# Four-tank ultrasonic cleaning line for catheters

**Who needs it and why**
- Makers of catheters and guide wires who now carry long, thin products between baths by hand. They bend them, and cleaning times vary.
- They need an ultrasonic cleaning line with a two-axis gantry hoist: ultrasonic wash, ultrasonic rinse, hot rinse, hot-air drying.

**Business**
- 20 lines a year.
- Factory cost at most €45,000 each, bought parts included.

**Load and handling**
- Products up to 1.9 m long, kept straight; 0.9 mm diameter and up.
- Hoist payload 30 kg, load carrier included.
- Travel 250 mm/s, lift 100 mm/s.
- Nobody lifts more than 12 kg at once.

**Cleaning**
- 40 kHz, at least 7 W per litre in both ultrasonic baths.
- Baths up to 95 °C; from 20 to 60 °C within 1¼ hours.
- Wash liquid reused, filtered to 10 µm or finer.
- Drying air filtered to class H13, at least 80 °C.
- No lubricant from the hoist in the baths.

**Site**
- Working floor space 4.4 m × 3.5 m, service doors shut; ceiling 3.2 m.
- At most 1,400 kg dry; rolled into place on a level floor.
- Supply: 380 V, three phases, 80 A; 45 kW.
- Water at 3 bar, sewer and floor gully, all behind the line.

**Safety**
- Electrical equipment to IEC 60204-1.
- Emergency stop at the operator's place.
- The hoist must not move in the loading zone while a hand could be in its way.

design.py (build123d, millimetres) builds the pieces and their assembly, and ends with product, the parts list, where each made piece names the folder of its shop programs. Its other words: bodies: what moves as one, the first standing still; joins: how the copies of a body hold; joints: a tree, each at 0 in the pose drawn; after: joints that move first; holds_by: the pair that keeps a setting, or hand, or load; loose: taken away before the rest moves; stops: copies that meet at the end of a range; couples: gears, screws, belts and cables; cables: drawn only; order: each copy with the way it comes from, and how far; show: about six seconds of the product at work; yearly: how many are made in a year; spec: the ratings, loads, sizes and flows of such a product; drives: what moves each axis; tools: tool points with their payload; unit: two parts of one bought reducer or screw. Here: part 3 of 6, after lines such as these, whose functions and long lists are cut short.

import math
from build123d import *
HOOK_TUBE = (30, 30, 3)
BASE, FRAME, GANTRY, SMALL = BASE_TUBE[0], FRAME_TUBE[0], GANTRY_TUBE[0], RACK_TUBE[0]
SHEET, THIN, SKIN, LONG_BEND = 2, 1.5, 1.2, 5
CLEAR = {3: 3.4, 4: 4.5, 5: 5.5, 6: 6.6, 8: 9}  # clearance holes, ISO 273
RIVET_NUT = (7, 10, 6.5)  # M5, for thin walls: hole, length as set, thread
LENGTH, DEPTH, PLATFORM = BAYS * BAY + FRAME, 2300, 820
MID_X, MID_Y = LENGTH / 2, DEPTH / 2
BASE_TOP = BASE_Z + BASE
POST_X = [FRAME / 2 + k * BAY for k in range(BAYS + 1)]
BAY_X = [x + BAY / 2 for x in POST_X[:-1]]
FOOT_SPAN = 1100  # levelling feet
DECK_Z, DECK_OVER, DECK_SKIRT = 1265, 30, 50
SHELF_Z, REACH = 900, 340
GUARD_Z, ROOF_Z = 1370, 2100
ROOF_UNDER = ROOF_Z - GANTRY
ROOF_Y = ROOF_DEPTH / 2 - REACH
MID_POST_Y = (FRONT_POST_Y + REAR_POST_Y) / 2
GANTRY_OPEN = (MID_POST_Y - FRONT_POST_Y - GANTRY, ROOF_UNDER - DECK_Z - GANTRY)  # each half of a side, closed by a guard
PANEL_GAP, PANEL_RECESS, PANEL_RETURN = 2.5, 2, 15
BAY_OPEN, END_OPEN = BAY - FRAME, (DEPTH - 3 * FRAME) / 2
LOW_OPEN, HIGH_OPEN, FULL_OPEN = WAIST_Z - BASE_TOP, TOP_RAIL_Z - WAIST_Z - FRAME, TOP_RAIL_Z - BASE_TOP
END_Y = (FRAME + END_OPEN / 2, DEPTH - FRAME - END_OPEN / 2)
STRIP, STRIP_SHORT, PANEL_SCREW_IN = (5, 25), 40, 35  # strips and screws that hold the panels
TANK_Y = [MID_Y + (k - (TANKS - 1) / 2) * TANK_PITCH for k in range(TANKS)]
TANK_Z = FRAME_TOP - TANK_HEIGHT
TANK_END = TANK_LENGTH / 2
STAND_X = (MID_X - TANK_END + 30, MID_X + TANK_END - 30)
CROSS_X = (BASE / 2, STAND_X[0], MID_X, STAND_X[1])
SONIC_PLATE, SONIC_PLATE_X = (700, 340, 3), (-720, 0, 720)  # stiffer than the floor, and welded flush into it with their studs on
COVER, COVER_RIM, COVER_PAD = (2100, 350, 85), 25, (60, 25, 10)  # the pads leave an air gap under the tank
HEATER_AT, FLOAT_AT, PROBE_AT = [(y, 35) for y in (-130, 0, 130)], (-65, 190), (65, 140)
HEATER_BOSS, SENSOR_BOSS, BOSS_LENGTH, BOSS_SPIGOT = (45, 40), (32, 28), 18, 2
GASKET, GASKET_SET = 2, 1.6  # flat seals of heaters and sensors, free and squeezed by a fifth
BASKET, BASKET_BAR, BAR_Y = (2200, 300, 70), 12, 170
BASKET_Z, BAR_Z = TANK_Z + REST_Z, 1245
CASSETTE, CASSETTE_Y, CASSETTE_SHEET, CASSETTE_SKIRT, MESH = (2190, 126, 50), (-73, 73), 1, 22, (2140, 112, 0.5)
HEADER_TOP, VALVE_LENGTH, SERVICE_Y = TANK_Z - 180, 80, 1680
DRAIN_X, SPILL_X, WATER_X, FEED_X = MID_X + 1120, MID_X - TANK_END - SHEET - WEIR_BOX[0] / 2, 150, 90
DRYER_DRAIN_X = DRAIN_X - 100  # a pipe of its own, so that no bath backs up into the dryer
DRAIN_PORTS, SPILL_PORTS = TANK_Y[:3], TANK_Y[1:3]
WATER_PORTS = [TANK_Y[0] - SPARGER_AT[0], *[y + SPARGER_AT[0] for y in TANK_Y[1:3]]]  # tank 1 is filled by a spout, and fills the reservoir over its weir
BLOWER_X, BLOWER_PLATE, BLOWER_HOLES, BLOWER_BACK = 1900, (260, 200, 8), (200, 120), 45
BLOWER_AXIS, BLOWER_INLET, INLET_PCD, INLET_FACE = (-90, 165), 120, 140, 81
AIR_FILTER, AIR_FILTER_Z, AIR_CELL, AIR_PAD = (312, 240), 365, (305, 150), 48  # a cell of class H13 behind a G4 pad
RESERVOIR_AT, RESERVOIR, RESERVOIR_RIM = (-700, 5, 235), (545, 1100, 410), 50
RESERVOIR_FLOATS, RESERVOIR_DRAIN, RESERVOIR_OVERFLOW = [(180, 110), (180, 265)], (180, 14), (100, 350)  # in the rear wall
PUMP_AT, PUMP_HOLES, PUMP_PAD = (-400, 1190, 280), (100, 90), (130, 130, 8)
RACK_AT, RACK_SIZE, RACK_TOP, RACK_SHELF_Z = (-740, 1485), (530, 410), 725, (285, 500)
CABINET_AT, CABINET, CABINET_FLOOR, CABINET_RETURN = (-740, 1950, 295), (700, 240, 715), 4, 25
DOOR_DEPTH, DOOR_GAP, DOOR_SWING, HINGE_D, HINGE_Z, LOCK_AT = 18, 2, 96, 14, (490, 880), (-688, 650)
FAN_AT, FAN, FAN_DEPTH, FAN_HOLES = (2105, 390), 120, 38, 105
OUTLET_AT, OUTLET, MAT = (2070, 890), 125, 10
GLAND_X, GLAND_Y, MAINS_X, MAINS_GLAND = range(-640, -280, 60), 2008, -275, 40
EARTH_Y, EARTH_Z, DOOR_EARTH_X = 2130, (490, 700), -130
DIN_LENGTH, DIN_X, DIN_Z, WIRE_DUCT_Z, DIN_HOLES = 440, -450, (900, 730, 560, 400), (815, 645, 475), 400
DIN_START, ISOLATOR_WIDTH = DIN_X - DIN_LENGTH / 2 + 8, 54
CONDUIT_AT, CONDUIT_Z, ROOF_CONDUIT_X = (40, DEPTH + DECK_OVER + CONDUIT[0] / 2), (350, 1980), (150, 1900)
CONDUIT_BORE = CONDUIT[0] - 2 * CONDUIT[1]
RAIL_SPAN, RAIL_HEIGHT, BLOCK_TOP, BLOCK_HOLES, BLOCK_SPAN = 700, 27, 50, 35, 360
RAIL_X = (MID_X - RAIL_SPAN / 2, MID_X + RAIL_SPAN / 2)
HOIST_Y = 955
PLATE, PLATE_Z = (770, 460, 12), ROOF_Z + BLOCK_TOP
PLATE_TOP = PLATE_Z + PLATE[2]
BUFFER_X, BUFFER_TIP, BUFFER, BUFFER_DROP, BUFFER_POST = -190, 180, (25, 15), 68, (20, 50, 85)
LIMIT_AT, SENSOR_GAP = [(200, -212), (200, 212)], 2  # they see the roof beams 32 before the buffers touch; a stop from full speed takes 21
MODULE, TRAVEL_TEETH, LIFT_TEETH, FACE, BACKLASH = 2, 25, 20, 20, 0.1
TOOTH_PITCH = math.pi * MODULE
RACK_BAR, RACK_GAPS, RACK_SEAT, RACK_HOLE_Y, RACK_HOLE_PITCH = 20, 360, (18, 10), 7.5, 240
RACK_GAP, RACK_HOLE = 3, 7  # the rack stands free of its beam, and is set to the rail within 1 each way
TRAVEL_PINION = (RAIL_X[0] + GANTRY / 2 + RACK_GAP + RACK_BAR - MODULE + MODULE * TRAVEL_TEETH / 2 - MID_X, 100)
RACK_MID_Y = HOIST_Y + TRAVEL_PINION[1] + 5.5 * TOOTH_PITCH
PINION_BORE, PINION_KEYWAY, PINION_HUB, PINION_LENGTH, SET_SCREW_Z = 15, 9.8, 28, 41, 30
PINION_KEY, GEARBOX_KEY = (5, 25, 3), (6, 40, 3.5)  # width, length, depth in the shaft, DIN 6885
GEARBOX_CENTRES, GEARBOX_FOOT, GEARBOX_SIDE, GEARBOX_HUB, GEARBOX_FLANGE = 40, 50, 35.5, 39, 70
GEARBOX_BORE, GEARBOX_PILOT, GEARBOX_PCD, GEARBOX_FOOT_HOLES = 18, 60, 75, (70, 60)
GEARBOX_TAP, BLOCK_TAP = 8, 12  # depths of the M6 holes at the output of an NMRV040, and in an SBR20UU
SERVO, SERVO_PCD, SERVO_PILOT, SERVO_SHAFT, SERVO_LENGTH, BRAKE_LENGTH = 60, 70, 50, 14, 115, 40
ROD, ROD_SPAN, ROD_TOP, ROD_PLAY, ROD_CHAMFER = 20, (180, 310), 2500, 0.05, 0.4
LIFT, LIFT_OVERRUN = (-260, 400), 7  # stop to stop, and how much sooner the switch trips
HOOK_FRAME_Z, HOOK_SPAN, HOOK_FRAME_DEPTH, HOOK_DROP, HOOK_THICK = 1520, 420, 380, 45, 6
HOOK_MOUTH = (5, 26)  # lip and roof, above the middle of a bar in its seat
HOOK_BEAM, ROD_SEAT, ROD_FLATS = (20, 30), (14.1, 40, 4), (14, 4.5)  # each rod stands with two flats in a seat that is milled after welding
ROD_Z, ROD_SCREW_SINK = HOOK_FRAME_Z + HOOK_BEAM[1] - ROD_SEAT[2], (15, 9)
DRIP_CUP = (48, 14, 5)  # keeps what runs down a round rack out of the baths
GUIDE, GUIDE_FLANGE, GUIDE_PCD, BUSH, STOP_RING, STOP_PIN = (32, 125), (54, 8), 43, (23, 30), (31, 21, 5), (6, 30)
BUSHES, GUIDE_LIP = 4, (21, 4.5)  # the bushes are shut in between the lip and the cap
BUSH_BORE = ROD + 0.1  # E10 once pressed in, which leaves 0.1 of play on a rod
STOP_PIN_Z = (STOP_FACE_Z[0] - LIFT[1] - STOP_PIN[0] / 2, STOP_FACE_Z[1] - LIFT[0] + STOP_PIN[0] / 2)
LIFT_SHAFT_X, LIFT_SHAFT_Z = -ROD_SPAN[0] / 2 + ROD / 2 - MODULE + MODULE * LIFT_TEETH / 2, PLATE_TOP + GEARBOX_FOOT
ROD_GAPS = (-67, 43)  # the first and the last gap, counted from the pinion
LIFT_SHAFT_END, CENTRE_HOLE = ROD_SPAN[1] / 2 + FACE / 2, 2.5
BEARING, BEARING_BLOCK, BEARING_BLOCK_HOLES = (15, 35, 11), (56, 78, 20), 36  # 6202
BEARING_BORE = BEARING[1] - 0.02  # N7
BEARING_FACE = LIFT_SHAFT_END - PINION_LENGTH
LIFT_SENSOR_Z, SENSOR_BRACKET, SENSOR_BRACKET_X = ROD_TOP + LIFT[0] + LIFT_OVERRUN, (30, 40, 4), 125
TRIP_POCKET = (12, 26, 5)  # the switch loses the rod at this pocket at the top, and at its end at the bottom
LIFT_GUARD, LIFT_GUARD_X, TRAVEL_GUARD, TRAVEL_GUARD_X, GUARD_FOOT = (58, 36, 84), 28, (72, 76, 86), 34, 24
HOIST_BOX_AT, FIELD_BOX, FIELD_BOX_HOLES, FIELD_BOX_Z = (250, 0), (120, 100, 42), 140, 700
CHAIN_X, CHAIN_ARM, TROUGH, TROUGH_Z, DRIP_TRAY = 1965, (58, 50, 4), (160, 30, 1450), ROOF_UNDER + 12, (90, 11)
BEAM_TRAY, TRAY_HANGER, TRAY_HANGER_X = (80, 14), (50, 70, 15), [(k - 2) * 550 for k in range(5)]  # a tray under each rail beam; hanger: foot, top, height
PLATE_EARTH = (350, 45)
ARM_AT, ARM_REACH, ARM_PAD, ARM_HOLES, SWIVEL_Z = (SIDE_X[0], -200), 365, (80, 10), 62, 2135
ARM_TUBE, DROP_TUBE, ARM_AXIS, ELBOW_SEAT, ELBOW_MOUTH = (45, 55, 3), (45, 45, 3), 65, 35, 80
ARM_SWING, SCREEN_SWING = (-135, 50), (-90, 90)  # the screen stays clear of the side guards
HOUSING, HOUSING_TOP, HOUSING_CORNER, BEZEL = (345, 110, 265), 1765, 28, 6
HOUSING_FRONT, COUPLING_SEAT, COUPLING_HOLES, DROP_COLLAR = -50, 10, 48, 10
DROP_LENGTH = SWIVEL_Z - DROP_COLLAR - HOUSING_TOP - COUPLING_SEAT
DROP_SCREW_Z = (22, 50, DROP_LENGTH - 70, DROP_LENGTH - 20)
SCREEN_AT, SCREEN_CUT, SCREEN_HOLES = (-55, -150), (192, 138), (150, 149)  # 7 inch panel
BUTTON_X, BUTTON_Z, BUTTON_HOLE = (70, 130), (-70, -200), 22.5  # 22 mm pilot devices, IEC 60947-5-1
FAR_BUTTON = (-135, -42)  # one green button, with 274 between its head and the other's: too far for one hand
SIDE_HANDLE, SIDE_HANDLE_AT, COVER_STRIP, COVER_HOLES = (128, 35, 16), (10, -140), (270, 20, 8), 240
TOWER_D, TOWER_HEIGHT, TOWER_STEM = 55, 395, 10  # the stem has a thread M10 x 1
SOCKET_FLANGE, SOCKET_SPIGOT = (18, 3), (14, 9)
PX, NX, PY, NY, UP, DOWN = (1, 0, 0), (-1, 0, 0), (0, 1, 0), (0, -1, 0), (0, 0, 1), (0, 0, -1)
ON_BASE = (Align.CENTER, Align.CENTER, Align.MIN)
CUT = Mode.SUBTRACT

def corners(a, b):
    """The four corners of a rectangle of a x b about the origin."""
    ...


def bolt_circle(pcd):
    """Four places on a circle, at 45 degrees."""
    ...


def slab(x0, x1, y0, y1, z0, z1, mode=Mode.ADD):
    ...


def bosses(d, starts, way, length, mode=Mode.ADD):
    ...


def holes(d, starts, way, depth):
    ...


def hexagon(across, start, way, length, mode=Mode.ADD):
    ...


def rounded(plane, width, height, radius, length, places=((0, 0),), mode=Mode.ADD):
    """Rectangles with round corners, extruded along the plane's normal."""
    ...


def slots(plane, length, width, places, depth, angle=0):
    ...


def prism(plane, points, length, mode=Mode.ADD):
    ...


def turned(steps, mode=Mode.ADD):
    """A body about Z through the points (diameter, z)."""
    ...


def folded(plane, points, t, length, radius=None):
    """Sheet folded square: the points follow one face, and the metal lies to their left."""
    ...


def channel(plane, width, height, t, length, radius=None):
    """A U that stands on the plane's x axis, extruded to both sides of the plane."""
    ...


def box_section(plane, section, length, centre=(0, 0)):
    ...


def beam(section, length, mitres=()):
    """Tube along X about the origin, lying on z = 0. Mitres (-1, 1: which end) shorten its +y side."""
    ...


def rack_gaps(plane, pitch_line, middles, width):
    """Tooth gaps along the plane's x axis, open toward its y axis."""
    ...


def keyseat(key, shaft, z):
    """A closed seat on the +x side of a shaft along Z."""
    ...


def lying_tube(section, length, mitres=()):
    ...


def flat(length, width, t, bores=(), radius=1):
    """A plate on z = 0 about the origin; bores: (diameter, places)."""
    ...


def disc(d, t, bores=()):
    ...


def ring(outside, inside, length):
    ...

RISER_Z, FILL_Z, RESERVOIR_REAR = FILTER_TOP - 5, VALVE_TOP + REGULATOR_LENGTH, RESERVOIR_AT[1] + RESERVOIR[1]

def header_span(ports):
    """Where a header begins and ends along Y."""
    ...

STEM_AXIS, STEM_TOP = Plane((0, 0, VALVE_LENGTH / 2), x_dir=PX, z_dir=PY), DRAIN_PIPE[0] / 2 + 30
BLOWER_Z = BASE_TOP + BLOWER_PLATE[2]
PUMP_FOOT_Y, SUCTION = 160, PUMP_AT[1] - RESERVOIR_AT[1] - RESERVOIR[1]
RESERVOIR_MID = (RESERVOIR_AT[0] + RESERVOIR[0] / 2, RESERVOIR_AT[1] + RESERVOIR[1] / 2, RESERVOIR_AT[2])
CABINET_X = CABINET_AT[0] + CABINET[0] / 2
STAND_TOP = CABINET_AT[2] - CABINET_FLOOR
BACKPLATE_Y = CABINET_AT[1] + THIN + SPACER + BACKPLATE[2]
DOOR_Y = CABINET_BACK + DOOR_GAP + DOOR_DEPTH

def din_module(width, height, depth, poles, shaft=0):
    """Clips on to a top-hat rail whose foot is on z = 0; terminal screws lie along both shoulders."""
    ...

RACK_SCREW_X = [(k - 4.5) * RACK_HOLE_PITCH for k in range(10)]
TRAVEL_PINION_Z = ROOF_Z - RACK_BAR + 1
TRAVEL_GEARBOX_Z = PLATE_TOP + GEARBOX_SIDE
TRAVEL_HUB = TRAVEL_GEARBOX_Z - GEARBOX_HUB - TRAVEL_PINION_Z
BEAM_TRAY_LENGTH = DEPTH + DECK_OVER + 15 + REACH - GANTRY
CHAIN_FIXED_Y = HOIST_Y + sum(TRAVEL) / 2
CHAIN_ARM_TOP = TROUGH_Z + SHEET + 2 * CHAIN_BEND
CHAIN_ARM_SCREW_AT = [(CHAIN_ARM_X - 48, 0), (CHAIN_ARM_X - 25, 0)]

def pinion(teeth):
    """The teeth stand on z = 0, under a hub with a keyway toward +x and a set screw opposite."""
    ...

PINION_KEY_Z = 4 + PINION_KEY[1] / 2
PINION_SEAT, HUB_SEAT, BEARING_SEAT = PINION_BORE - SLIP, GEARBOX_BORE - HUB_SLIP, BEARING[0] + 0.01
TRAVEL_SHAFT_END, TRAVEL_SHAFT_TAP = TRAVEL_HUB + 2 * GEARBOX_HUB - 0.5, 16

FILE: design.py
TRAVEL_SHAFT = [(PINION_SEAT - 1, 0), (PINION_SEAT, 0.5), (PINION_SEAT, PINION_LENGTH), (24, PINION_LENGTH), (24, TRAVEL_HUB), (HUB_SEAT, TRAVEL_HUB), (HUB_SEAT, TRAVEL_SHAFT_END - 0.5), (HUB_SEAT - 1, TRAVEL_SHAFT_END)]
TRAVEL_KEYSEATS = [(PINION_KEY, PINION_BORE, PINION_KEY_Z), (GEARBOX_KEY, GEARBOX_BORE, TRAVEL_HUB + 30)]


def make_travel_shaft():
    with BuildPart() as piece:
        turned([(0, 0), *TRAVEL_SHAFT, (0, TRAVEL_SHAFT_END)])
        for seat in TRAVEL_KEYSEATS:
            keyseat(*seat)
        holes(6, [(0, 0, TRAVEL_SHAFT_END)], DOWN, TRAVEL_SHAFT_TAP)
        holes(5, [(0, 0, TRAVEL_SHAFT_END)], DOWN, TRAVEL_SHAFT_TAP + 3)
    return piece.part


def parallel_key(key):
    """Lies along Z with its bottom on x = 0."""
    with BuildPart() as piece:
        with BuildSketch(Plane.YZ):
            SlotOverall(key[1], key[0], rotation=90)
        extrude(amount=key[0])
    return piece.part


POST_SCREW_Y, POST_TAP = (-8, 8 - BUFFER_POST[1]), 16
POST_TAPS = [*[((0, y, 0), DOWN) for y in POST_SCREW_Y], ((0, 0, -BUFFER_DROP), NY)]


def make_buffer_post():
    """Hangs from z = 0; the buffer's face looks to +y."""
    width, depth, height = BUFFER_POST
    with BuildPart() as piece:
        slab(-width / 2, width / 2, -depth, 0, -height, 0)
        for start, way in POST_TAPS:
            holes(6, [start], way, POST_TAP)
            holes(5, [start], way, POST_TAP + 5)
    return piece.part


GUARD_SCREW_AT = [(GUARD_FOOT - 9, y) for y in (-8, 8)]
GUARD_NOTCH, GUARD_RELIEF = PLATE_Z - ROOF_Z - 9, 6  # under the plate: where the notch for the rack ends, and where the cheeks begin


def make_travel_guard():
    """Hangs from z = 0 round the travel pinion; its cheeks are notched for the rack."""
    depth, width, height = TRAVEL_GUARD
    back, teeth = width - 8, TRAVEL_GUARD_X + MODULE * (TRAVEL_TEETH / 2 - 1) - 3
    with BuildPart() as piece:
        folded(Plane.XY.offset(-height), [(-depth, -width / 2), (0, -width / 2), (0, width / 2), (-depth, width / 2)], THIN, height - GUARD_RELIEF)
        folded(Plane.XZ.offset(-back / 2), [(GUARD_FOOT, 0), (-THIN, 0), (-THIN, -height)], THIN, back)
        slab(-depth, -teeth, -width, width, -height, -GUARD_NOTCH, CUT)
        holes(CLEAR[5], GUARD_SCREW_AT, DOWN, THIN)
    return piece.part


def make_guard_wall():
    """Closes the travel guard above the rack."""
    with BuildPart() as piece:
        slab(THIN - TRAVEL_GUARD[1] / 2, TRAVEL_GUARD[1] / 2 - THIN, -GUARD_NOTCH, -GUARD_RELIEF, 0, THIN)
    return piece.part


def make_lift_guard():
    """A hood that stands on z = 0 over a lift pinion."""
    _, width, height = LIFT_GUARD
    roof = LIFT_GUARD_X + MODULE * (LIFT_TEETH / 2 - 1) - 2
    with BuildPart() as piece:
        folded(Plane.XZ.offset(-width / 2), [(GUARD_FOOT, THIN), (0, THIN), (0, height), (-roof, height)], THIN, width)
        holes(CLEAR[5], GUARD_SCREW_AT, UP, THIN)
    return piece.part


def hood_side():
    depth, _, height = LIFT_GUARD
    prism(Plane.XY, [(0, 20), (0, height, 2 * THIN), (-depth, height, 6), (-depth, 20, 6)], THIN)


def make_guard_side():
    with BuildPart() as piece:
        hood_side()
    return piece.part


def make_guard_cheek():
    """The hood's inner side, which drops over the pinion's hub."""
    with BuildPart() as piece:
        hood_side()
        slots(Plane.XY, 2 * GEARBOX_FOOT + PINION_HUB + 5, PINION_HUB + 5, [(-LIFT_GUARD_X, 0)], THIN, 90)
    return piece.part


def make_buffer():
    with BuildPart() as piece:
        turned([(0, -10), (6, -10), (6, 0), (BUFFER[0], 0), (BUFFER[0], BUFFER[1] - 2), (BUFFER[0] - 4, BUFFER[1]), (0, BUFFER[1])])
    return piece.part


SENSOR_LENGTH, SENSOR_HOLE = 75, 12.5


def make_proximity_switch():
    """The sensing face is on z = 0."""
    with BuildPart() as piece:
        turned([(0, 0), (12, 0), (12, SENSOR_LENGTH - 5), (8, SENSOR_LENGTH), (0, SENSOR_LENGTH)])
    return piece.part


# ---------------------------------------------------------------- gearboxes and servos

WORM_AXIS = Plane((-GEARBOX_FLANGE, GEARBOX_CENTRES, 0), x_dir=PY, z_dir=PX)


def make_gearbox_housing():
    """The output runs along Z, the foot looks to -y and the motor flange to -x."""
    with BuildPart() as piece:
        prism(Plane.XY.offset(-GEARBOX_SIDE + 4), [(-50, -GEARBOX_FOOT), (50, -GEARBOX_FOOT), (50, 71.5, 6), (-50, 71.5, 6)], 2 * GEARBOX_SIDE - 8)
        slab(-50, 50, -GEARBOX_FOOT, 18 - GEARBOX_FOOT, -GEARBOX_SIDE, GEARBOX_SIDE)
        with Locations(*[(x, 52) for x in (-40, -20, 0, 20, 40)]):
            Box(3, 38, 2 * GEARBOX_SIDE)
        bosses(88, [(0, 0, -GEARBOX_SIDE)], UP, 2 * GEARBOX_SIDE)
        bosses(GEARBOX_PILOT - 0.04, [(0, 0, 1 - GEARBOX_HUB)], UP, 2 * GEARBOX_HUB - 2)
        bosses(56, [WORM_AXIS.origin], PX, 21)
        rounded(WORM_AXIS, SERVO, SERVO, 4, 12)
        holes(SERVO_PILOT + 0.04, [WORM_AXIS.origin], PX, 3.5)
        holes(22.1, [WORM_AXIS.origin], PX, 110.1)
        holes(58, [(0, 0, -10.1)], UP, 20.2)
        holes(30.06, [(0, 0, -GEARBOX_HUB)], UP, 2 * GEARBOX_HUB)
        holes(5, [WORM_AXIS.from_local_coords(p) for p in bolt_circle(SERVO_PCD)], PX, 12)
        holes(6, [(x, y, -GEARBOX_SIDE) for x, y in bolt_circle(GEARBOX_PCD)], UP, GEARBOX_TAP)
        holes(6, [(x, -GEARBOX_FOOT, z) for x, z in corners(*GEARBOX_FOOT_HOLES)], PY, 15)
    return piece.part


def make_worm_wheel():
    """The hollow output with its wheel."""
    with BuildPart() as piece:
        turned([(GEARBOX_BORE, -GEARBOX_HUB), (30, -GEARBOX_HUB), (30, -10), (57.6, -10), (57.6, 10), (30, 10), (30, GEARBOX_HUB), (GEARBOX_BORE, GEARBOX_HUB)])
        slab(0, GEARBOX_BORE / 2 + 2.8, -GEARBOX_KEY[0] / 2, GEARBOX_KEY[0] / 2, -GEARBOX_HUB, GEARBOX_HUB, CUT)
    return piece.part


def make_worm():
    """Along Z from the motor flange, with a keyed bore for the motor's shaft."""
    with BuildPart() as piece:
        turned([(SERVO_SHAFT, 4), (22, 4), (22, 110), (0, 110), (0, 30), (SERVO_SHAFT, 30)])
        slab(0, 9.3, -2.5, 2.5, 4, 30, CUT)
    return piece.part


def servo_case(length):
    """The flange is on z = 0, with power and encoder sockets toward +x."""
    with BuildPart() as piece:
        rounded(Plane.XY.offset(-7), SERVO, SERVO, 4, 7)
        with BuildSketch(Plane.XY.offset(-length)):
            Rectangle(SERVO - 1, SERVO - 1)
            with Locations(*corners(SERVO, SERVO)):
                Circle(13, mode=CUT)
        extrude(amount=length - 7)
        bosses(SERVO_PILOT, [(0, 0, 0)], UP, 3)
        for z in (-40, 18 - length):
            slab(SERVO / 2 - 1, SERVO / 2 + 10, -9, 9, z - 9, z + 9)
        holes(CLEAR[5], bolt_circle(SERVO_PCD), DOWN, 7)
        holes(SERVO_SHAFT + 0.04, [(0, 0, 3)], DOWN, 88)
        holes(32.6, [(0, 0, -24.9)], DOWN, 42.2)
    return piece.part


def make_servo_rotor():
    with BuildPart() as piece:
        turned([(0, -84), (SERVO_SHAFT, -84), (SERVO_SHAFT, -67), (32, -67), (32, -25), (SERVO_SHAFT, -25), (SERVO_SHAFT, 29.5), (SERVO_SHAFT - 1, 30), (0, 30)])
        slab(0, 9, -2.5, 2.5, 7, 27)
    return piece.part


# ---------------------------------------------------------------- carriage and lift axis

ROD_AT = corners(*ROD_SPAN)
BEARING_BLOCK_Y = BEARING_FACE - BEARING_BLOCK[2] / 2
BLOCK_SCREW_AT = [(x + u, y + v) for x, y in corners(RAIL_SPAN, BLOCK_SPAN) for u, v in corners(BLOCK_HOLES, BLOCK_HOLES)]
TRAVEL_GEARBOX_SCREW_AT = [(TRAVEL_PINION[0] + x, TRAVEL_PINION[1] + y) for x, y in bolt_circle(GEARBOX_PCD)]
LIFT_DRIVE_SCREW_AT = [(LIFT_SHAFT_X + x, y) for x, y in corners(*GEARBOX_FOOT_HOLES) + corners(BEARING_BLOCK_HOLES, 2 * BEARING_BLOCK_Y)]
GUIDE_SCREW_AT = [(x + u, y + v) for x, y in ROD_AT for u, v in bolt_circle(GUIDE_PCD)]
BUFFER_SCREW_AT = [(BUFFER_X, side * (BUFFER_TIP - BUFFER[1] + y)) for side in (-1, 1) for y in POST_SCREW_Y]
GUARD_AT = [(TRAVEL_PINION[0] + TRAVEL_GUARD_X, TRAVEL_PINION[1]), *[(LIFT_SHAFT_X + LIFT_GUARD_X, side * ROD_SPAN[1] / 2) for side in (-1, 1)]]
PLATE_GUARD_AT = [(x + u, y + v) for x, y in GUARD_AT for u, v in GUARD_SCREW_AT]
SENSOR_SCREW_AT = [(SENSOR_BRACKET_X + 28, ROD_SPAN[1] / 2 + y) for y in (-8, 8)]
HOIST_BOX_SCREW_AT = [(HOIST_BOX_AT[0], HOIST_BOX_AT[1] + side * FIELD_BOX_HOLES / 2) for side in (-1, 1)]
PLATE_M6 = BLOCK_SCREW_AT + TRAVEL_GEARBOX_SCREW_AT + LIFT_DRIVE_SCREW_AT + BUFFER_SCREW_AT
PLATE_M5 = GUIDE_SCREW_AT + PLATE_GUARD_AT + SENSOR_SCREW_AT + HOIST_BOX_SCREW_AT + CHAIN_ARM_SCREW_AT
PLATE_CORNER = 10


def make_carriage_plate():
    return flat(*PLATE, [(GUIDE[0], ROD_AT), (GEARBOX_PILOT, [TRAVEL_PINION]), (CLEAR[6], PLATE_M6), (5, PLATE_M5), (6, [PLATE_EARTH]), (SENSOR_HOLE, LIMIT_AT)], PLATE_CORNER)


GUIDE_OUTSIDE = [(GUIDE[0] - 2, GUIDE_FLANGE[1] - GUIDE[1]), (GUIDE[0] - 0.05, GUIDE_FLANGE[1] - GUIDE[1] + 1), (GUIDE[0] - 0.05, 0), (GUIDE_FLANGE[0], 0), (GUIDE_FLANGE[0], GUIDE_FLANGE[1] - 0.5), (GUIDE_FLANGE[0] - 1, GUIDE_FLANGE[1])]
BUSH_SEAT, REAM_STOCK = GUIDE_OUTSIDE[0][1] + GUIDE_LIP[1], 0.5
GUIDE_INSIDE = [(GUIDE_LIP[0], GUIDE_OUTSIDE[0][1]), (GUIDE_LIP[0], BUSH_SEAT), (BUSH[0] - REAM_STOCK, BUSH_SEAT), (BUSH[0] - REAM_STOCK, BUSH_SEAT + REAM_STOCK),
                (BUSH[0], BUSH_SEAT + REAM_STOCK), (BUSH[0], GUIDE_FLANGE[1] - 0.5), (BUSH[0] + 1, GUIDE_FLANGE[1])]


def make_rod_guide():
    """The flange bears on z = 0."""
    with BuildPart() as piece:
        turned([*GUIDE_OUTSIDE, *GUIDE_INSIDE[::-1]])
        holes(CLEAR[5], bolt_circle(GUIDE_PCD), UP, GUIDE_FLANGE[1])
    return piece.part


def make_guide_cap():
    return disc(GUIDE_FLANGE[0] + 2, SHEET, [(GUIDE_LIP[0], [(0, 0)]), (CLEAR[5], bolt_circle(GUIDE_PCD))])


def make_stop_washer():
    """Spreads a stop pin's load over its rubber ring."""
    return ring(*STOP_RING[:2], SHEET)


def make_guide_bush():
    outside, length = BUSH[0] + 0.04, BUSH[1]
    with BuildPart() as piece:
        turned([(BUSH_BORE, 0), (outside - 1.4, 0), (outside, 1.2), (outside, length), (BUSH_BORE, length)])
    return piece.part


ROD_LENGTH, ROD_TAP, ROD_GROUND = ROD_TOP - ROD_Z, 20, ROD - ROD_PLAY
ROD_OUTSIDE = [(ROD_GROUND - 2 * ROD_CHAMFER, 0), (ROD_GROUND, ROD_CHAMFER), (ROD_GROUND, ROD_LENGTH - ROD_CHAMFER), (ROD_GROUND - 2 * ROD_CHAMFER, ROD_LENGTH)]


def lift_rod():
    turned([(0, 0), *ROD_OUTSIDE, (0, ROD_LENGTH)])
    for y in (-ROD, ROD_FLATS[0] / 2):
        slab(-ROD / 2, ROD / 2, y, y + ROD - ROD_FLATS[0] / 2, 0, ROD_FLATS[1], CUT)
    holes(8, [(0, 0, 0)], UP, ROD_TAP)
    holes(6.75, [(0, 0, 0)], UP, ROD_TAP + 5)


TRIP_Z = LIFT_SENSOR_Z - LIFT[1] + LIFT_OVERRUN - TRIP_POCKET[1] / 2 - ROD_Z


def make_guide_rod():
    with BuildPart() as piece:
        lift_rod()
        keyseat(TRIP_POCKET, ROD, TRIP_Z)
    return piece.part


ROD_GAP_Z = [LIFT_SHAFT_Z - ROD_Z + k * TOOTH_PITCH for k in range(ROD_GAPS[0], ROD_GAPS[1] + 1)]


def make_round_rack():
    with BuildPart() as piece:
        lift_rod()
        rack_gaps(Plane.ZX.offset(-ROD / 2), ROD / 2 - MODULE, ROD_GAP_Z, ROD)  # on the inner side
        holes(STOP_PIN[0], [(0, -ROD / 2, z - ROD_Z) for z in STOP_PIN_Z], PY, ROD)
    return piece.part


def make_drip_cup():
    d, height, floor = DRIP_CUP
    with BuildPart() as piece:
        turned([(ROD, 0), (d, 0), (d, height - 0.5), (d - 1, height), (d - 4, height), (d - 4, floor), (ROD + 1, floor), (ROD, floor - 0.5)])
    return piece.part


def make_lift_pinion():
    return pinion(LIFT_TEETH)


LIFT_SHAFT_HALF = [(HUB_SEAT, BEARING_FACE - BEARING[2]), (BEARING_SEAT, BEARING_FACE - BEARING[2]), (BEARING_SEAT, BEARING_FACE - 0.5), (PINION_SEAT, BEARING_FACE), (PINION_SEAT, LIFT_SHAFT_END - 0.5), (PINION_SEAT - 1, LIFT_SHAFT_END)]
LIFT_KEYSEATS = [(GEARBOX_KEY, GEARBOX_BORE, 0), *[(PINION_KEY, PINION_BORE, side * (LIFT_SHAFT_END - PINION_KEY_Z)) for side in (-1, 1)]]


def make_lift_shaft():
    half = [*LIFT_SHAFT_HALF, (2 * CENTRE_HOLE * math.tan(math.radians(30)), LIFT_SHAFT_END), (0, LIFT_SHAFT_END - CENTRE_HOLE)]
    with BuildPart() as piece:
        turned([(d, -z) for d, z in half[::-1]] + half)
        for seat in LIFT_KEYSEATS:
            keyseat(*seat)
    return piece.part


BEARING_SHOULDER, BEARING_BLOCK_TAP = 30, 16


def make_bearing_block():
    """The shaft runs along Z, and the bearing goes in from z = 0."""
    width, height, thick = BEARING_BLOCK
    top = height - GEARBOX_FOOT
    with BuildPart() as piece:
        prism(Plane.XY.offset(-thick), [(-width / 2, -GEARBOX_FOOT), (width / 2, -GEARBOX_FOOT), (width / 2, top, 20), (-width / 2, top, 20)], thick)
        turned([(0, 0), (BEARING_BORE + 1, 0), (BEARING_BORE, -0.5), (BEARING_BORE, -BEARING[2]), (BEARING_SHOULDER, -BEARING[2]), (BEARING_SHOULDER, -thick), (0, -thick)], CUT)
        feet = [(side * BEARING_BLOCK_HOLES / 2, -GEARBOX_FOOT, -thick / 2) for side in (-1, 1)]
        holes(6, feet, PY, BEARING_BLOCK_TAP)
        holes(5, feet, PY, BEARING_BLOCK_TAP + 3)
    return piece.part


def make_sensor_bracket():
    """Stands on z = 0, with its upright face on x = 0."""
    width, foot, t = SENSOR_BRACKET
    with BuildPart() as piece:
        folded(Plane.XZ.offset(-width / 2), [(0, LIFT_SENSOR_Z - PLATE_TOP + 14), (0, 0), (foot, 0)], t, width)
        holes(CLEAR[5], [(x - SENSOR_BRACKET_X, y - ROD_SPAN[1] / 2) for x, y in SENSOR_SCREW_AT], UP, t)
        holes(SENSOR_HOLE, [(0, 0, LIFT_SENSOR_Z - PLATE_TOP)], PX, t)
    return piece.part


HOOK_BEAM_LENGTH, ROD_SEAT_AT = HOOK_SPAN - SMALL, [(side * ROD_SPAN[0] / 2, 0) for side in (-1, 1)]


def make_hook_beam():
    width, height = HOOK_BEAM
    with BuildPart() as piece:
        Box(HOOK_BEAM_LENGTH, width, height, align=ON_BASE)
        slots(Plane.XY.offset(height - ROD_SEAT[2]), ROD_SEAT[1], ROD_SEAT[0], ROD_SEAT_AT, ROD_SEAT[2])
        holes(CLEAR[8], ROD_SEAT_AT, UP, height)
        holes(ROD_SCREW_SINK[0], ROD_SEAT_AT, UP, ROD_SCREW_SINK[1])
    return piece.part


def make_hook_end_tube():
    return lying_tube(HOOK_TUBE, HOOK_FRAME_DEPTH - 2 * SHEET)


def make_hook_frame_cap():
    return flat(SMALL - 1, SMALL - 1, SHEET, radius=3.5)


def make_hook():
    """The origin is the middle of a basket bar that lies in the hook. A bar that rises meets a flat roof, and stays in."""
    seat, low, roof = BASKET_BAR / 2 + 1, -BASKET_BAR / 2, HOOK_MOUTH[1]
    with BuildPart() as piece:
        prism(Plane.XY, [(-18, HOOK_DROP), (-18, -16, 8), (15, -16, 8), (17, HOOK_MOUTH[0], 2), (seat + 3, HOOK_MOUTH[0], 2), (seat, low, 5), (-seat, low, 5), (-seat, roof, 5), (17, roof, 2), (17, HOOK_DROP)], HOOK_THICK)
    return piece.part


# ---------------------------------------------------------------- pendant and signal tower

SWIVEL_BASE = SWIVEL_Z - ROOF_Z - ARM_PAD[1]
STOP_RADIUS, STOP_D = 28, 6
ELBOW_SCREW_Y = 60


def make_arm_pad():
    return flat(ARM_PAD[0], ARM_PAD[0], ARM_PAD[1], [(CONDUIT_BORE, [(0, 0)]), (6, corners(ARM_HOLES, ARM_HOLES))], 4)


def swivel_socket(heading, swing, bore):
    """The seat under z = 0 for an elbow's spigot, and the groove in which its stop pin swings."""
    turned([(0, 0), (44.1, 0), (44.1, -4), (47, -4), (47, -7.2), (bore, -7.2), (bore, -110), (0, -110)], CUT)
    with BuildSketch(Plane.XY.offset(-5)) as groove:
        with BuildLine() as arc:
            CenterArc((0, 0), STOP_RADIUS, heading + swing[0], swing[1] - swing[0])
        SlotArc(arc.line.edge(), STOP_D + 0.1)
    extrude(groove.sketch, 5, dir=UP, mode=CUT)


def make_swivel_base():
    with BuildPart() as piece:
        rounded(Plane.XY.offset(-SWIVEL_BASE), ARM_PAD[0], ARM_PAD[0], 6, 7)
        turned([(0, 7 - SWIVEL_BASE), (76, 7 - SWIVEL_BASE), (68, -8), (68, 0), (0, 0)])
        holes(CLEAR[6], corners(ARM_HOLES, ARM_HOLES), DOWN, SWIVEL_BASE)
        swivel_socket(-90, ARM_SWING, 30)
        holes(34, [(0, 0, -SWIVEL_BASE)], UP, 4)
    return piece.part


def make_elbow():
    """The collar is on z = 0, and the socket for the arm opens to -y."""
    width, height, _ = ARM_TUBE
    low, top = ARM_AXIS - height / 2 - 5, ARM_AXIS + height / 2 + 5
    with BuildPart() as piece:
        prism(Plane.YZ.offset(-width / 2 - 5), [(27, 10), (27, top, 28), (-ELBOW_MOUTH, top), (-ELBOW_MOUTH, low), (-27, low, 7), (-27, 10)], width + 10)
        fillet([e for face in piece.faces().filter_by(Axis.X) for e in face.edges() if e.center().Z > 11 and e.center().Y > 1 - ELBOW_MOUTH], 6)
        turned([(0, -7), (46.8, -7), (46.8, -4.1), (44, -4.1), (44, 0), (72, 0), (74, 3), (74, 15), (66, 21), (0, 21)])
        bosses(STOP_D, [(0, -STOP_RADIUS, 0)], DOWN, 4.5)
        rounded(Plane.XZ.offset(ELBOW_SEAT), width + 0.2, height + 0.2, 4, ELBOW_MOUTH, [(0, ARM_AXIS)], CUT)
        holes(30, [(0, 0, -7)], UP, ARM_AXIS + 15)
        holes(34, [(0, 10, ARM_AXIS)], NY, ELBOW_SEAT + 10)
        holes(CLEAR[5], [(0, -ELBOW_SCREW_Y, low)], UP, 5)
        for x, y in bolt_circle(74):
            holes(8, [(x, y, 8)], (-x, -y, 0), 3)  # the sunk screws that set the swivel's friction
    return piece.part


def make_arm_tube():
    with BuildPart() as piece:
        beam(ARM_TUBE, ARM_REACH - 2 * ELBOW_SEAT)
        holes(RIVET_NUT[0], [(side * (ARM_REACH / 2 - ELBOW_SCREW_Y), 0) for side in (-1, 1)], UP, ARM_TUBE[2])
    return piece.part


def make_drop_swivel():
    """A collar under z = 0, with a square spigot for the drop tube."""
    inside = DROP_TUBE[0] - 2 * DROP_TUBE[2] - 0.2
    with BuildPart() as piece:
        turned([(0, 0), (68, 0), (68, 3 - DROP_COLLAR), (62, -DROP_COLLAR), (0, -DROP_COLLAR)])
        rounded(Plane.XY.offset(-DROP_COLLAR - 85), inside, inside, 2, 85)
        swivel_socket(90, SCREEN_SWING, 18)
        holes(5, [(-inside / 2, 0, z - DROP_LENGTH - DROP_COLLAR) for z in DROP_SCREW_Z[2:]], PX, 12)
    return piece.part


def make_drop_tube():
    with BuildPart() as piece:
        box_section(Plane.XY, DROP_TUBE, DROP_LENGTH)
        holes(RIVET_NUT[0], [(-DROP_TUBE[0] / 2, 0, z) for z in DROP_SCREW_Z[:2]], PX, DROP_TUBE[2])
        holes(CLEAR[5], [(-DROP_TUBE[0] / 2, 0, z) for z in DROP_SCREW_Z[2:]], PX, DROP_TUBE[2])
    return piece.part


COUPLING = DROP_TUBE[0] + 8


def make_housing_coupling():
    with BuildPart() as piece:
        rounded(Plane.XY, COUPLING + 8, COUPLING + 8, 6, COUPLING_SEAT + 2)
        rounded(Plane.XY, COUPLING, COUPLING, 6, 71)
        rounded(Plane.XY.offset(COUPLING_SEAT), DROP_TUBE[0] + 0.2, DROP_TUBE[0] + 0.2, 4, 71, mode=CUT)
        holes(30, [(0, 0)], UP, COUPLING_SEAT)
        holes(5, corners(COUPLING_HOLES, COUPLING_HOLES), UP, 9)
        holes(CLEAR[5], [(-COUPLING / 2, 0, COUPLING_SEAT + z) for z in DROP_SCREW_Z[:2]], PX, 4)
    return piece.part


HOUSING_Y, HOUSING_BACK = HOUSING_FRONT + HOUSING[1] / 2, HOUSING_FRONT + HOUSING[1]
HOUSING_SIDE = Plane.XZ.offset(-HOUSING_Y)

def make_housing_top():
    """The origin is on the top face, on the swivel's axis."""
    half, low = HOUSING[0] / 2, -HOUSING[2] / 2
    with BuildPart() as piece:
        folded(Plane.XZ.offset(-HOUSING_BACK), [(half, low), (half, 0), (-half, 0), (-half, low)], SHEET, HOUSING[1], HOUSING_CORNER - SHEET)
        holes(30, [(0, 0)], DOWN, SHEET)
        holes(CLEAR[5], corners(COUPLING_HOLES, COUPLING_HOLES), DOWN, SHEET)
        holes(CLEAR[5] + 0.5, [(-half, SIDE_HANDLE_AT[0], SIDE_HANDLE_AT[1] + SIDE_HANDLE[0] / 2)], PX, HOUSING[0])
    return piece.part


def make_housing_bottom():
    with BuildPart() as piece:
        channel(HOUSING_SIDE, HOUSING[0], HOUSING[2] / 2, SHEET, HOUSING[1], HOUSING_CORNER - SHEET)
        holes(CLEAR[5] + 0.5, [(-HOUSING[0] / 2, SIDE_HANDLE_AT[0], HOUSING[2] + SIDE_HANDLE_AT[1] - SIDE_HANDLE[0] / 2)], PX, HOUSING[0])
    return piece.part


BUTTON_AT = [FAR_BUTTON, *[(x, z) for z in BUTTON_Z for x in BUTTON_X][1:]]
SCREEN_SCREW_AT = [(SCREEN_AT[0] + x, SCREEN_AT[1] + y) for x, y in corners(*SCREEN_HOLES)]
BEZEL_ROUND, SCREEN_CORNER = 4, 5.5


def make_housing_bezel():
    """Lies face up, with the housing's top edge on y = 0."""
    with BuildPart() as piece:
        rounded(Plane.XY, HOUSING[0], HOUSING[2], HOUSING_CORNER, BEZEL, [(0, -HOUSING[2] / 2)])
        fillet(piece.edges().group_by(Axis.Z)[-1], BEZEL_ROUND)
        rounded(Plane.XY, *SCREEN_CUT, SCREEN_CORNER, BEZEL, [SCREEN_AT], CUT)
        holes(BUTTON_HOLE, BUTTON_AT, UP, BEZEL)
        holes(CLEAR[3], SCREEN_SCREW_AT, UP, BEZEL)
    return piece.part


COVER_SCREW_AT = corners(COVER_HOLES, HOUSING[2] - 2 * SHEET - COVER_STRIP[1])


def make_cover_strip():
    return flat(*COVER_STRIP, [(5, [(-COVER_HOLES / 2, 0), (COVER_HOLES / 2, 0)])])


def make_housing_cover():
    return flat(HOUSING[0], HOUSING[2], SHEET, [(CLEAR[5] + 0.5, COVER_SCREW_AT)], HOUSING_CORNER)


SCREEN_GLASS = (188, 140, 2)


def make_touch_panel():
    """Its frame bears on z = 0."""
    with BuildPart() as piece:
        rounded(Plane.XY, SCREEN_CUT[0] + 16, SCREEN_CUT[1] + 20, 4, 6)
        rounded(Plane.XY, SCREEN_CUT[0] - 0.2, SCREEN_CUT[1] - 0.2, SCREEN_CORNER, -36)
        rounded(Plane.XY.offset(2), SCREEN_GLASS[0] + 2.4, SCREEN_GLASS[1] + 2.4, 1, 4, mode=CUT)
        holes(3, corners(*SCREEN_HOLES), UP, 5)
    return piece.part


def push_button(head, height):
    """Its collar bears on z = 0."""
    with BuildPart() as piece:
        turned([(0, -45), (18, -45), (18, -16), (22, -16), (22, 0), (28, 0), (28, 5), (head, 7), (head, height - 3), (head - 8, height), (0, height)])
    return piece.part


def make_tower_socket():
    (flange, top), spigot, low = SOCKET_FLANGE, SOCKET_SPIGOT[0] - 0.2, -SOCKET_SPIGOT[1]
    with BuildPart() as piece:
        turned([(TOWER_STEM, low), (spigot - 1, low), (spigot, low + 0.5), (spigot, 0), (flange, 0), (flange, top), (TOWER_STEM, top)])
    return piece.part


def make_signal_tower():
    seat = SOCKET_FLANGE[1]
    with BuildPart() as piece:
        turned([(6, seat - 10), (TOWER_STEM, seat - 10), (TOWER_STEM, seat), (14, seat), (14, seat + 2), (TOWER_STEM, seat + 2), (TOWER_STEM, 40), (TOWER_D, 68),
                (TOWER_D, TOWER_HEIGHT - 3), (TOWER_D - 6, TOWER_HEIGHT), (0, TOWER_HEIGHT), (0, 60), (6, 60)])
    return piece.part


# ---------------------------------------------------------------- standard parts

def cap_screw(d, length):
    """ISO 4762."""
    head, key = {5: (8.5, 4), 6: (10, 5), 8: (13, 6)}[d]
    with BuildPart() as piece:
        turned([(0, -length), (d - 1.2, -length), (d, 0.6 - length), (d, 0), (head, 0), (head, 0.9 * d), (0.9 * head, d), (0, d)])
        hexagon(key, (0, 0, d), DOWN, 0.55 * d, CUT)
    return piece.part


def button_screw(d, length):
    """ISO 7380."""
    head, height, key = {3: (5.7, 1.65, 2), 4: (7.6, 2.2, 2.5), 5: (9.5, 2.75, 3), 6: (10.5, 3.3, 4)}[d]
    with BuildPart() as piece:
        turned([(0, -length), (0.76 * d, -length), (d, 0.12 * d - length), (d, 0), (head, 0), (head, 0.15 * height), (0.9 * head, 0.4 * height), (0.45 * head, height), (0, height)])
        hexagon(key, (0, 0, height), DOWN, 0.6 * height, CUT)
    return piece.part


def make_set_screw():
    with BuildPart() as piece:
        turned([(0, -6), (3.8, -6), (5, -5.4), (5, 0), (0, 0)])
        hexagon(2.5, (0, 0, 0), DOWN, 2.3, CUT)
    return piece.part


def nut(d, across, height):
    with BuildPart() as piece:
        hexagon(across, (0, 0, 0), UP, height)
        holes(d, [(0, 0, 0)], UP, height)
    return piece.part


def make_stop_pin():
    """ISO 8752, as it sits: free, it is 6.4 across."""
    d, length = STOP_PIN[0] + 0.04, STOP_PIN[1]
    with BuildPart() as piece:
        turned([(d - 2.4, 0), (d - 0.6, 0), (d, 1.2), (d, length - 1.2), (d - 0.6, length), (d - 2.4, length)])
        slab(0, d, -0.2, 0.2, 0, length, CUT)
    return piece.part


def make_rivet_nut():
    """Flush with z = 0."""
    hole, length, threaded = RIVET_NUT
    with BuildPart() as piece:
        turned([(5.6, 0), (hole + 0.04, 0), (hole + 0.04, -length), (5, -length), (5, threaded - length), (5.6, threaded - length)])
    return piece.part


# ---------------------------------------------------------------- places

def at(point, z_dir=UP, x_dir=None):
    return Location(Plane(point, x_dir=x_dir, z_dir=z_dir))


def placed(piece, places):
    return [place * piece for place in places]


def on_backplate(x, z, height=0):
    return at((x, BACKPLATE_Y + height, z), PY, NX)


TO_REAR, TO_FRONT, HALF_TURN = Rot(0, 0, 90), Rot(0, 0, -90), Rot(0, 0, 180)
FOOT_AT = [(x, MID_Y + side * FOOT_SPAN / 2) for x in CROSS_X[1:] for side in (-1, 1)]
POST_AT = [(x, y) for y in (FRAME / 2, DEPTH - FRAME / 2) for x in POST_X] + [(POST_X[0], MID_Y), (POST_X[-1], MID_Y)]

# Openings, by the middle of their lower edge on the panel's face: place, width, height
FRONT_OPENINGS = [(Pos(x, PANEL_RECESS, BASE_TOP), BAY_OPEN, LOW_OPEN) for x in BAY_X]
REAR_OPENINGS = [(Pos(x, DEPTH - PANEL_RECESS, BASE_TOP) * HALF_TURN, BAY_OPEN, FULL_OPEN) for x in BAY_X]
LEFT_OPENINGS = [(Pos(PANEL_RECESS, y, BASE_TOP) * TO_FRONT, END_OPEN, FULL_OPEN) for y in END_Y]
RIGHT_OPENINGS = [(Pos(LENGTH - PANEL_RECESS, y, BASE_TOP) * TO_REAR, END_OPEN, FULL_OPEN) for y in END_Y]
GANTRY_OPENINGS = [(Pos(x, MID_POST_Y + side * (GANTRY + GANTRY_OPEN[0]) / 2, DECK_Z + GANTRY) * turn, *GANTRY_OPEN)
                   for x, turn in ((PANEL_RECESS - DECK_OVER, TO_FRONT), (LENGTH + DECK_OVER - PANEL_RECESS, TO_REAR)) for side in (-1, 1)]


def strip_places(openings):
    return [place * Pos(0, SKIN, z) for place, _, height in openings for z in (STRIP[1] / 2, height - STRIP[1] / 2)]


EDGE_BUSHES = [
    at((*CONDUIT_AT, CONDUIT_Z[0]), DOWN), Pos(*CONDUIT_AT, CONDUIT_Z[1]), Pos(*ARM_AT, ROOF_Z + ARM_PAD[1]),
    *[at((x, CONDUIT_AT[1], ROOF_Z - GANTRY / 2), way) for x, way in zip(ROOF_CONDUIT_X, (NX, PX))],
]
TANK = [Pos(MID_X, y, TANK_Z) for y in TANK_Y]
WET, SONIC, DRYER = TANK[:3], TANK[:2], TANK[3]
COVER_DROP, SONIC_FACE = COVER[2] + COVER_PAD[2], SHEET - SONIC_PLATE[2]
RIGHT_END, LEFT_END = Pos(TANK_END, 0, 0), Pos(-TANK_END, 0, 0) * HALF_TURN
HEATER_PORTS = [tank * RIGHT_END * at((SHEET, *port), PX, PY) for tank in WET for port in HEATER_AT]
FLOAT_PORTS = [tank * RIGHT_END * at((SHEET, *FLOAT_AT), PX, PY) for tank in WET]
PROBE_PORTS = [end * at((SHEET, *PROBE_AT), PX, PY) for end in [tank * RIGHT_END for tank in TANK] + [DRYER * LEFT_END]]
*RESERVOIR_BOSSES, RESERVOIR_TAP = [at((RESERVOIR_AT[0] + x, RESERVOIR_REAR, RESERVOIR_AT[2] + z), PY, NX) for x, z in (*RESERVOIR_FLOATS, RESERVOIR_DRAIN)]
VALVE_PIVOT = RESERVOIR_TAP * Location(STEM_AXIS)
ON_GASKET, IN_GAP = Pos(0, 0, BOSS_LENGTH + GASKET_SET), Pos(0, 0, BOSS_LENGTH + (GASKET_SET - GASKET) / 2)
HEADERS = [(DRAIN_X, DRAIN_PORTS), (SPILL_X, SPILL_PORTS), (WATER_X, WATER_PORTS)]
HEADER_PLACES = [Pos(x, sum(header_span(ports)) / 2, HEADER_TOP - FRAME) * TO_REAR for x, ports in HEADERS]
BASKETS = [Pos(MID_X, TANK_Y[k], BASKET_Z) for k in (0, 2, 3)]  # one station stays free for the next move
CASSETTES = [basket * Pos(0, y, SKIN) for basket in BASKETS for y in CASSETTE_Y]
CASSETTE_TOP = CASSETTE[2] + CASSETTE_SHEET
DRAIN_VALVE_AT = [*[(DRAIN_X, y) for y in DRAIN_PORTS], (DRYER_DRAIN_X, TANK_Y[3])]
BLOWER_PLACE, BLOWER_FOOT = Pos(BLOWER_X, TANK_Y[3], BLOWER_Z), (BLOWER_X + BLOWER_AXIS[0], TANK_Y[3] - BLOWER_BACK - 90)
AIR_FILTER_PLACE = at((BLOWER_FOOT[0], TANK_Y[3] + INLET_FACE, AIR_FILTER_Z), PY, NX)
PUMP_FOOT = (PUMP_AT[0], PUMP_AT[1] + PUMP_FOOT_Y)

RESERVOIR_PLACE = Pos(RESERVOIR_MID)
LID = RESERVOIR_PLACE * Pos(0, 0, RESERVOIR[2] + SHEET)
RACK_MID = (RACK_AT[0] + RACK_SIZE[0] / 2, RACK_AT[1] + RACK_SIZE[1] / 2)
RACK_PLACE, RACK_LEG_SPAN = Pos(RACK_MID), (RACK_SIZE[0] - SMALL, RACK_SIZE[1] - SMALL)
CABINET_PLACE, CABINET_LEG_SPAN = Pos(CABINET_X, CABINET_AT[1] + CABINET[1] / 2), (CABINET[0] - SMALL, CABINET[1] - SMALL)
FAN_PLACE, GUARD_PLACE = at((CABINET_AT[0] + THIN, *FAN_AT), PX, PY), at((CABINET_AT[0], *FAN_AT), NX, PY)
OUTLET_PLACE, MAINS_PLACE = at((CABINET_AT[0] + CABINET[0], *OUTLET_AT), PX, PY), at((MAINS_X, GLAND_Y, STAND_TOP), DOWN)
LOCK_PLACE = at((LOCK_AT[0], DOOR_Y - THIN, LOCK_AT[1]), PY, PX)
EARTH_STUDS = [*[at((CABINET_AT[0] + CABINET[0], EARTH_Y, z), NX, DOWN) for z in EARTH_Z], at((DOOR_EARTH_X, DOOR_Y, EARTH_Z[1]), NY, DOWN)]
BOX_FIXINGS = [at((STAND_X[1] + FRAME / 2, y, FIELD_BOX_Z + side * FIELD_BOX_HOLES / 2), PX) for y in TANK_Y for side in (-1, 1)]

# Switchgear: width, height, depth, poles, shaft; and what stands on each rail, from the left, with the air between
SWITCHGEAR = {
    "Main isolator": (ISOLATOR_WIDTH, 84, 72, 3, DOOR_Y - 10 - BACKPLATE_Y), "Earth leakage breaker": (72, 84, 72, 4), "Three-pole breaker": (54, 84, 72, 3),
    "Dryer breaker": (54, 84, 72, 3), "Two-pole breaker": (36, 84, 72, 2), "Power supply": (60, 120, 110, 4), "PLC": (160, 90, 86, 16),
    "Temperature module": (56, 90, 86, 6), "Safety relay": (24, 100, 110, 3), "Contactor": (45, 80, 90, 3),
    "Solid-state relay": (50, 100, 120, 3), "Motor starter": (23, 100, 114, 3), "Signal terminals": (184, 72, 50, 30), "Terminal strip": (240, 72, 50, 37),
}
DIN_ROWS = [
    ["Main isolator", "Earth leakage breaker", *["Three-pole breaker"] * 3, "Dryer breaker", *["Two-pole breaker"] * 2],
    [*["Two-pole breaker"] * 2, "Power supply", "Safety relay", "Temperature module", *["Motor starter"] * 2, "PLC"],
    [*["Contactor"] * 6, "Solid-state relay"],
    ["Signal terminals", "Terminal strip"],
]
DIN_AIR = (0, 0, 15, 0)
DIN_LAYOUT = [[(name, DIN_START + sum(SWITCHGEAR[n][0] + air for n in row[:k]) + SWITCHGEAR[name][0] / 2, z) for k, name in enumerate(row)] for row, z, air in zip(DIN_ROWS, DIN_Z, DIN_AIR)]


def switchgear(kind):
    return placed(din_module(*SWITCHGEAR[kind]), [on_backplate(x, z) for row in DIN_LAYOUT for name, x, z in row if name == kind])


RAIL_PLACES = [Pos(x, ROOF_Y, ROOF_Z) * TO_REAR for x in RAIL_X]
RACK_LINE = Pos(RAIL_X[0] + GANTRY / 2, RACK_MID_Y, ROOF_Z - RACK_BAR) * TO_FRONT
RACK_FIXINGS = [RACK_LINE * Pos(x, RACK_GAP + RACK_HOLE_Y, RACK_BAR) for x in RACK_SCREW_X]
BEAM_TRAYS = [Pos(x, GANTRY - REACH + BEAM_TRAY_LENGTH / 2, ROOF_UNDER - TRAY_HANGER[2] - SKIN) * TO_REAR for x in RAIL_X]
CHAIN_FIXED = Pos(CHAIN_X, CHAIN_FIXED_Y, TROUGH_Z + SHEET)
CARRIAGE = Pos(MID_X, HOIST_Y, 0)
CHAIN_MOVING = Pos(CHAIN_X, HOIST_Y, CHAIN_ARM_TOP)
TRAVEL_GEARBOX = CARRIAGE * Pos(*TRAVEL_PINION, TRAVEL_GEARBOX_Z) * TO_FRONT
GEARBOX_FIXINGS = [CARRIAGE * at((x, y, PLATE_Z), DOWN) for x, y in TRAVEL_GEARBOX_SCREW_AT]
TRAVEL_AXLE = CARRIAGE * Pos(*TRAVEL_PINION, TRAVEL_PINION_Z) * HALF_TURN
LIFT_GEARBOX = CARRIAGE * Pos(LIFT_SHAFT_X, 0, LIFT_SHAFT_Z) * Rot(90, 0, 0)
TRAVEL_MOTOR, LIFT_MOTOR = TRAVEL_GEARBOX * Location(WORM_AXIS), LIFT_GEARBOX * Location(WORM_AXIS) * TO_REAR
LIFT_PINIONS = [LIFT_GEARBOX * at((0, 0, side * LIFT_SHAFT_END), (0, 0, -side), PX) for side in (1, -1)]
BEARING_PLACES = [LIFT_GEARBOX * at((0, 0, side * BEARING_FACE), (0, 0, side), (side, 0, 0)) for side in (1, -1)]
GUIDES = [CARRIAGE * Pos(x, y, PLATE_TOP) for x, y in ROD_AT]
RODS = [CARRIAGE * Pos(x, y, ROD_Z) for x, y in ROD_AT]
BUFFER_POSTS = [CARRIAGE * Pos(BUFFER_X, side * (BUFFER_TIP - BUFFER[1]), PLATE_Z) * turn for side, turn in ((-1, HALF_TURN), (1, Rot()))]
LIMIT_SWITCHES = [CARRIAGE * Pos(x, y, ROOF_Z + SENSOR_GAP) for x, y in LIMIT_AT]
PLATE_LUG = CARRIAGE * Pos(*PLATE_EARTH, PLATE_TOP) * HALF_TURN
EARTH_LUGS = [*[stud * Pos(0, 0, THIN) for stud in EARTH_STUDS], PLATE_LUG]
LIFT_SWITCH_X = ROD_SPAN[0] / 2 + ROD / 2 + SENSOR_GAP
LIFT_SWITCH = CARRIAGE * at((LIFT_SWITCH_X, ROD_SPAN[1] / 2, LIFT_SENSOR_Z), PX, PY)


def hood_sides(outward):
    return [CARRIAGE * at((x, y + THIN / 2 + outward * end * (LIFT_GUARD[1] + THIN) / 2, PLATE_TOP), NY, PX) for end, (x, y) in zip((-1, 1), GUARD_AT[1:])]


SCREEN_AXIS = (ARM_AT[0], ARM_AT[1] - ARM_REACH)
ARM_ROOT, ARM_TIP = Pos(*ARM_AT, SWIVEL_Z), Pos(*SCREEN_AXIS, SWIVEL_Z)
HOUSING_PLACE = Pos(*SCREEN_AXIS, HOUSING_TOP)
PANEL_FACE = HOUSING_PLACE * at((0, HOUSING_FRONT - BEZEL, 0), NY, PX)
COVER_PLACE = HOUSING_PLACE * at((0, HOUSING_BACK, -HOUSING[2] / 2), PY, NX)
SIDE_HANDLES = [HOUSING_PLACE * at((side * HOUSING[0] / 2, *SIDE_HANDLE_AT), (side, 0, 0), UP) for side in (-1, 1)]
HANDLE_FIXINGS = [handle * Pos(side * SIDE_HANDLE[0] / 2, 0) for handle in SIDE_HANDLES for side in (-1, 1)]
DROP_PLACE = HOUSING_PLACE * Pos(0, 0, COUPLING_SEAT)
ARM_FIXINGS = [ARM_ROOT * at((0, y, ARM_AXIS - ARM_TUBE[1] / 2), DOWN) for y in (-ELBOW_SCREW_Y, ELBOW_SCREW_Y - ARM_REACH)]
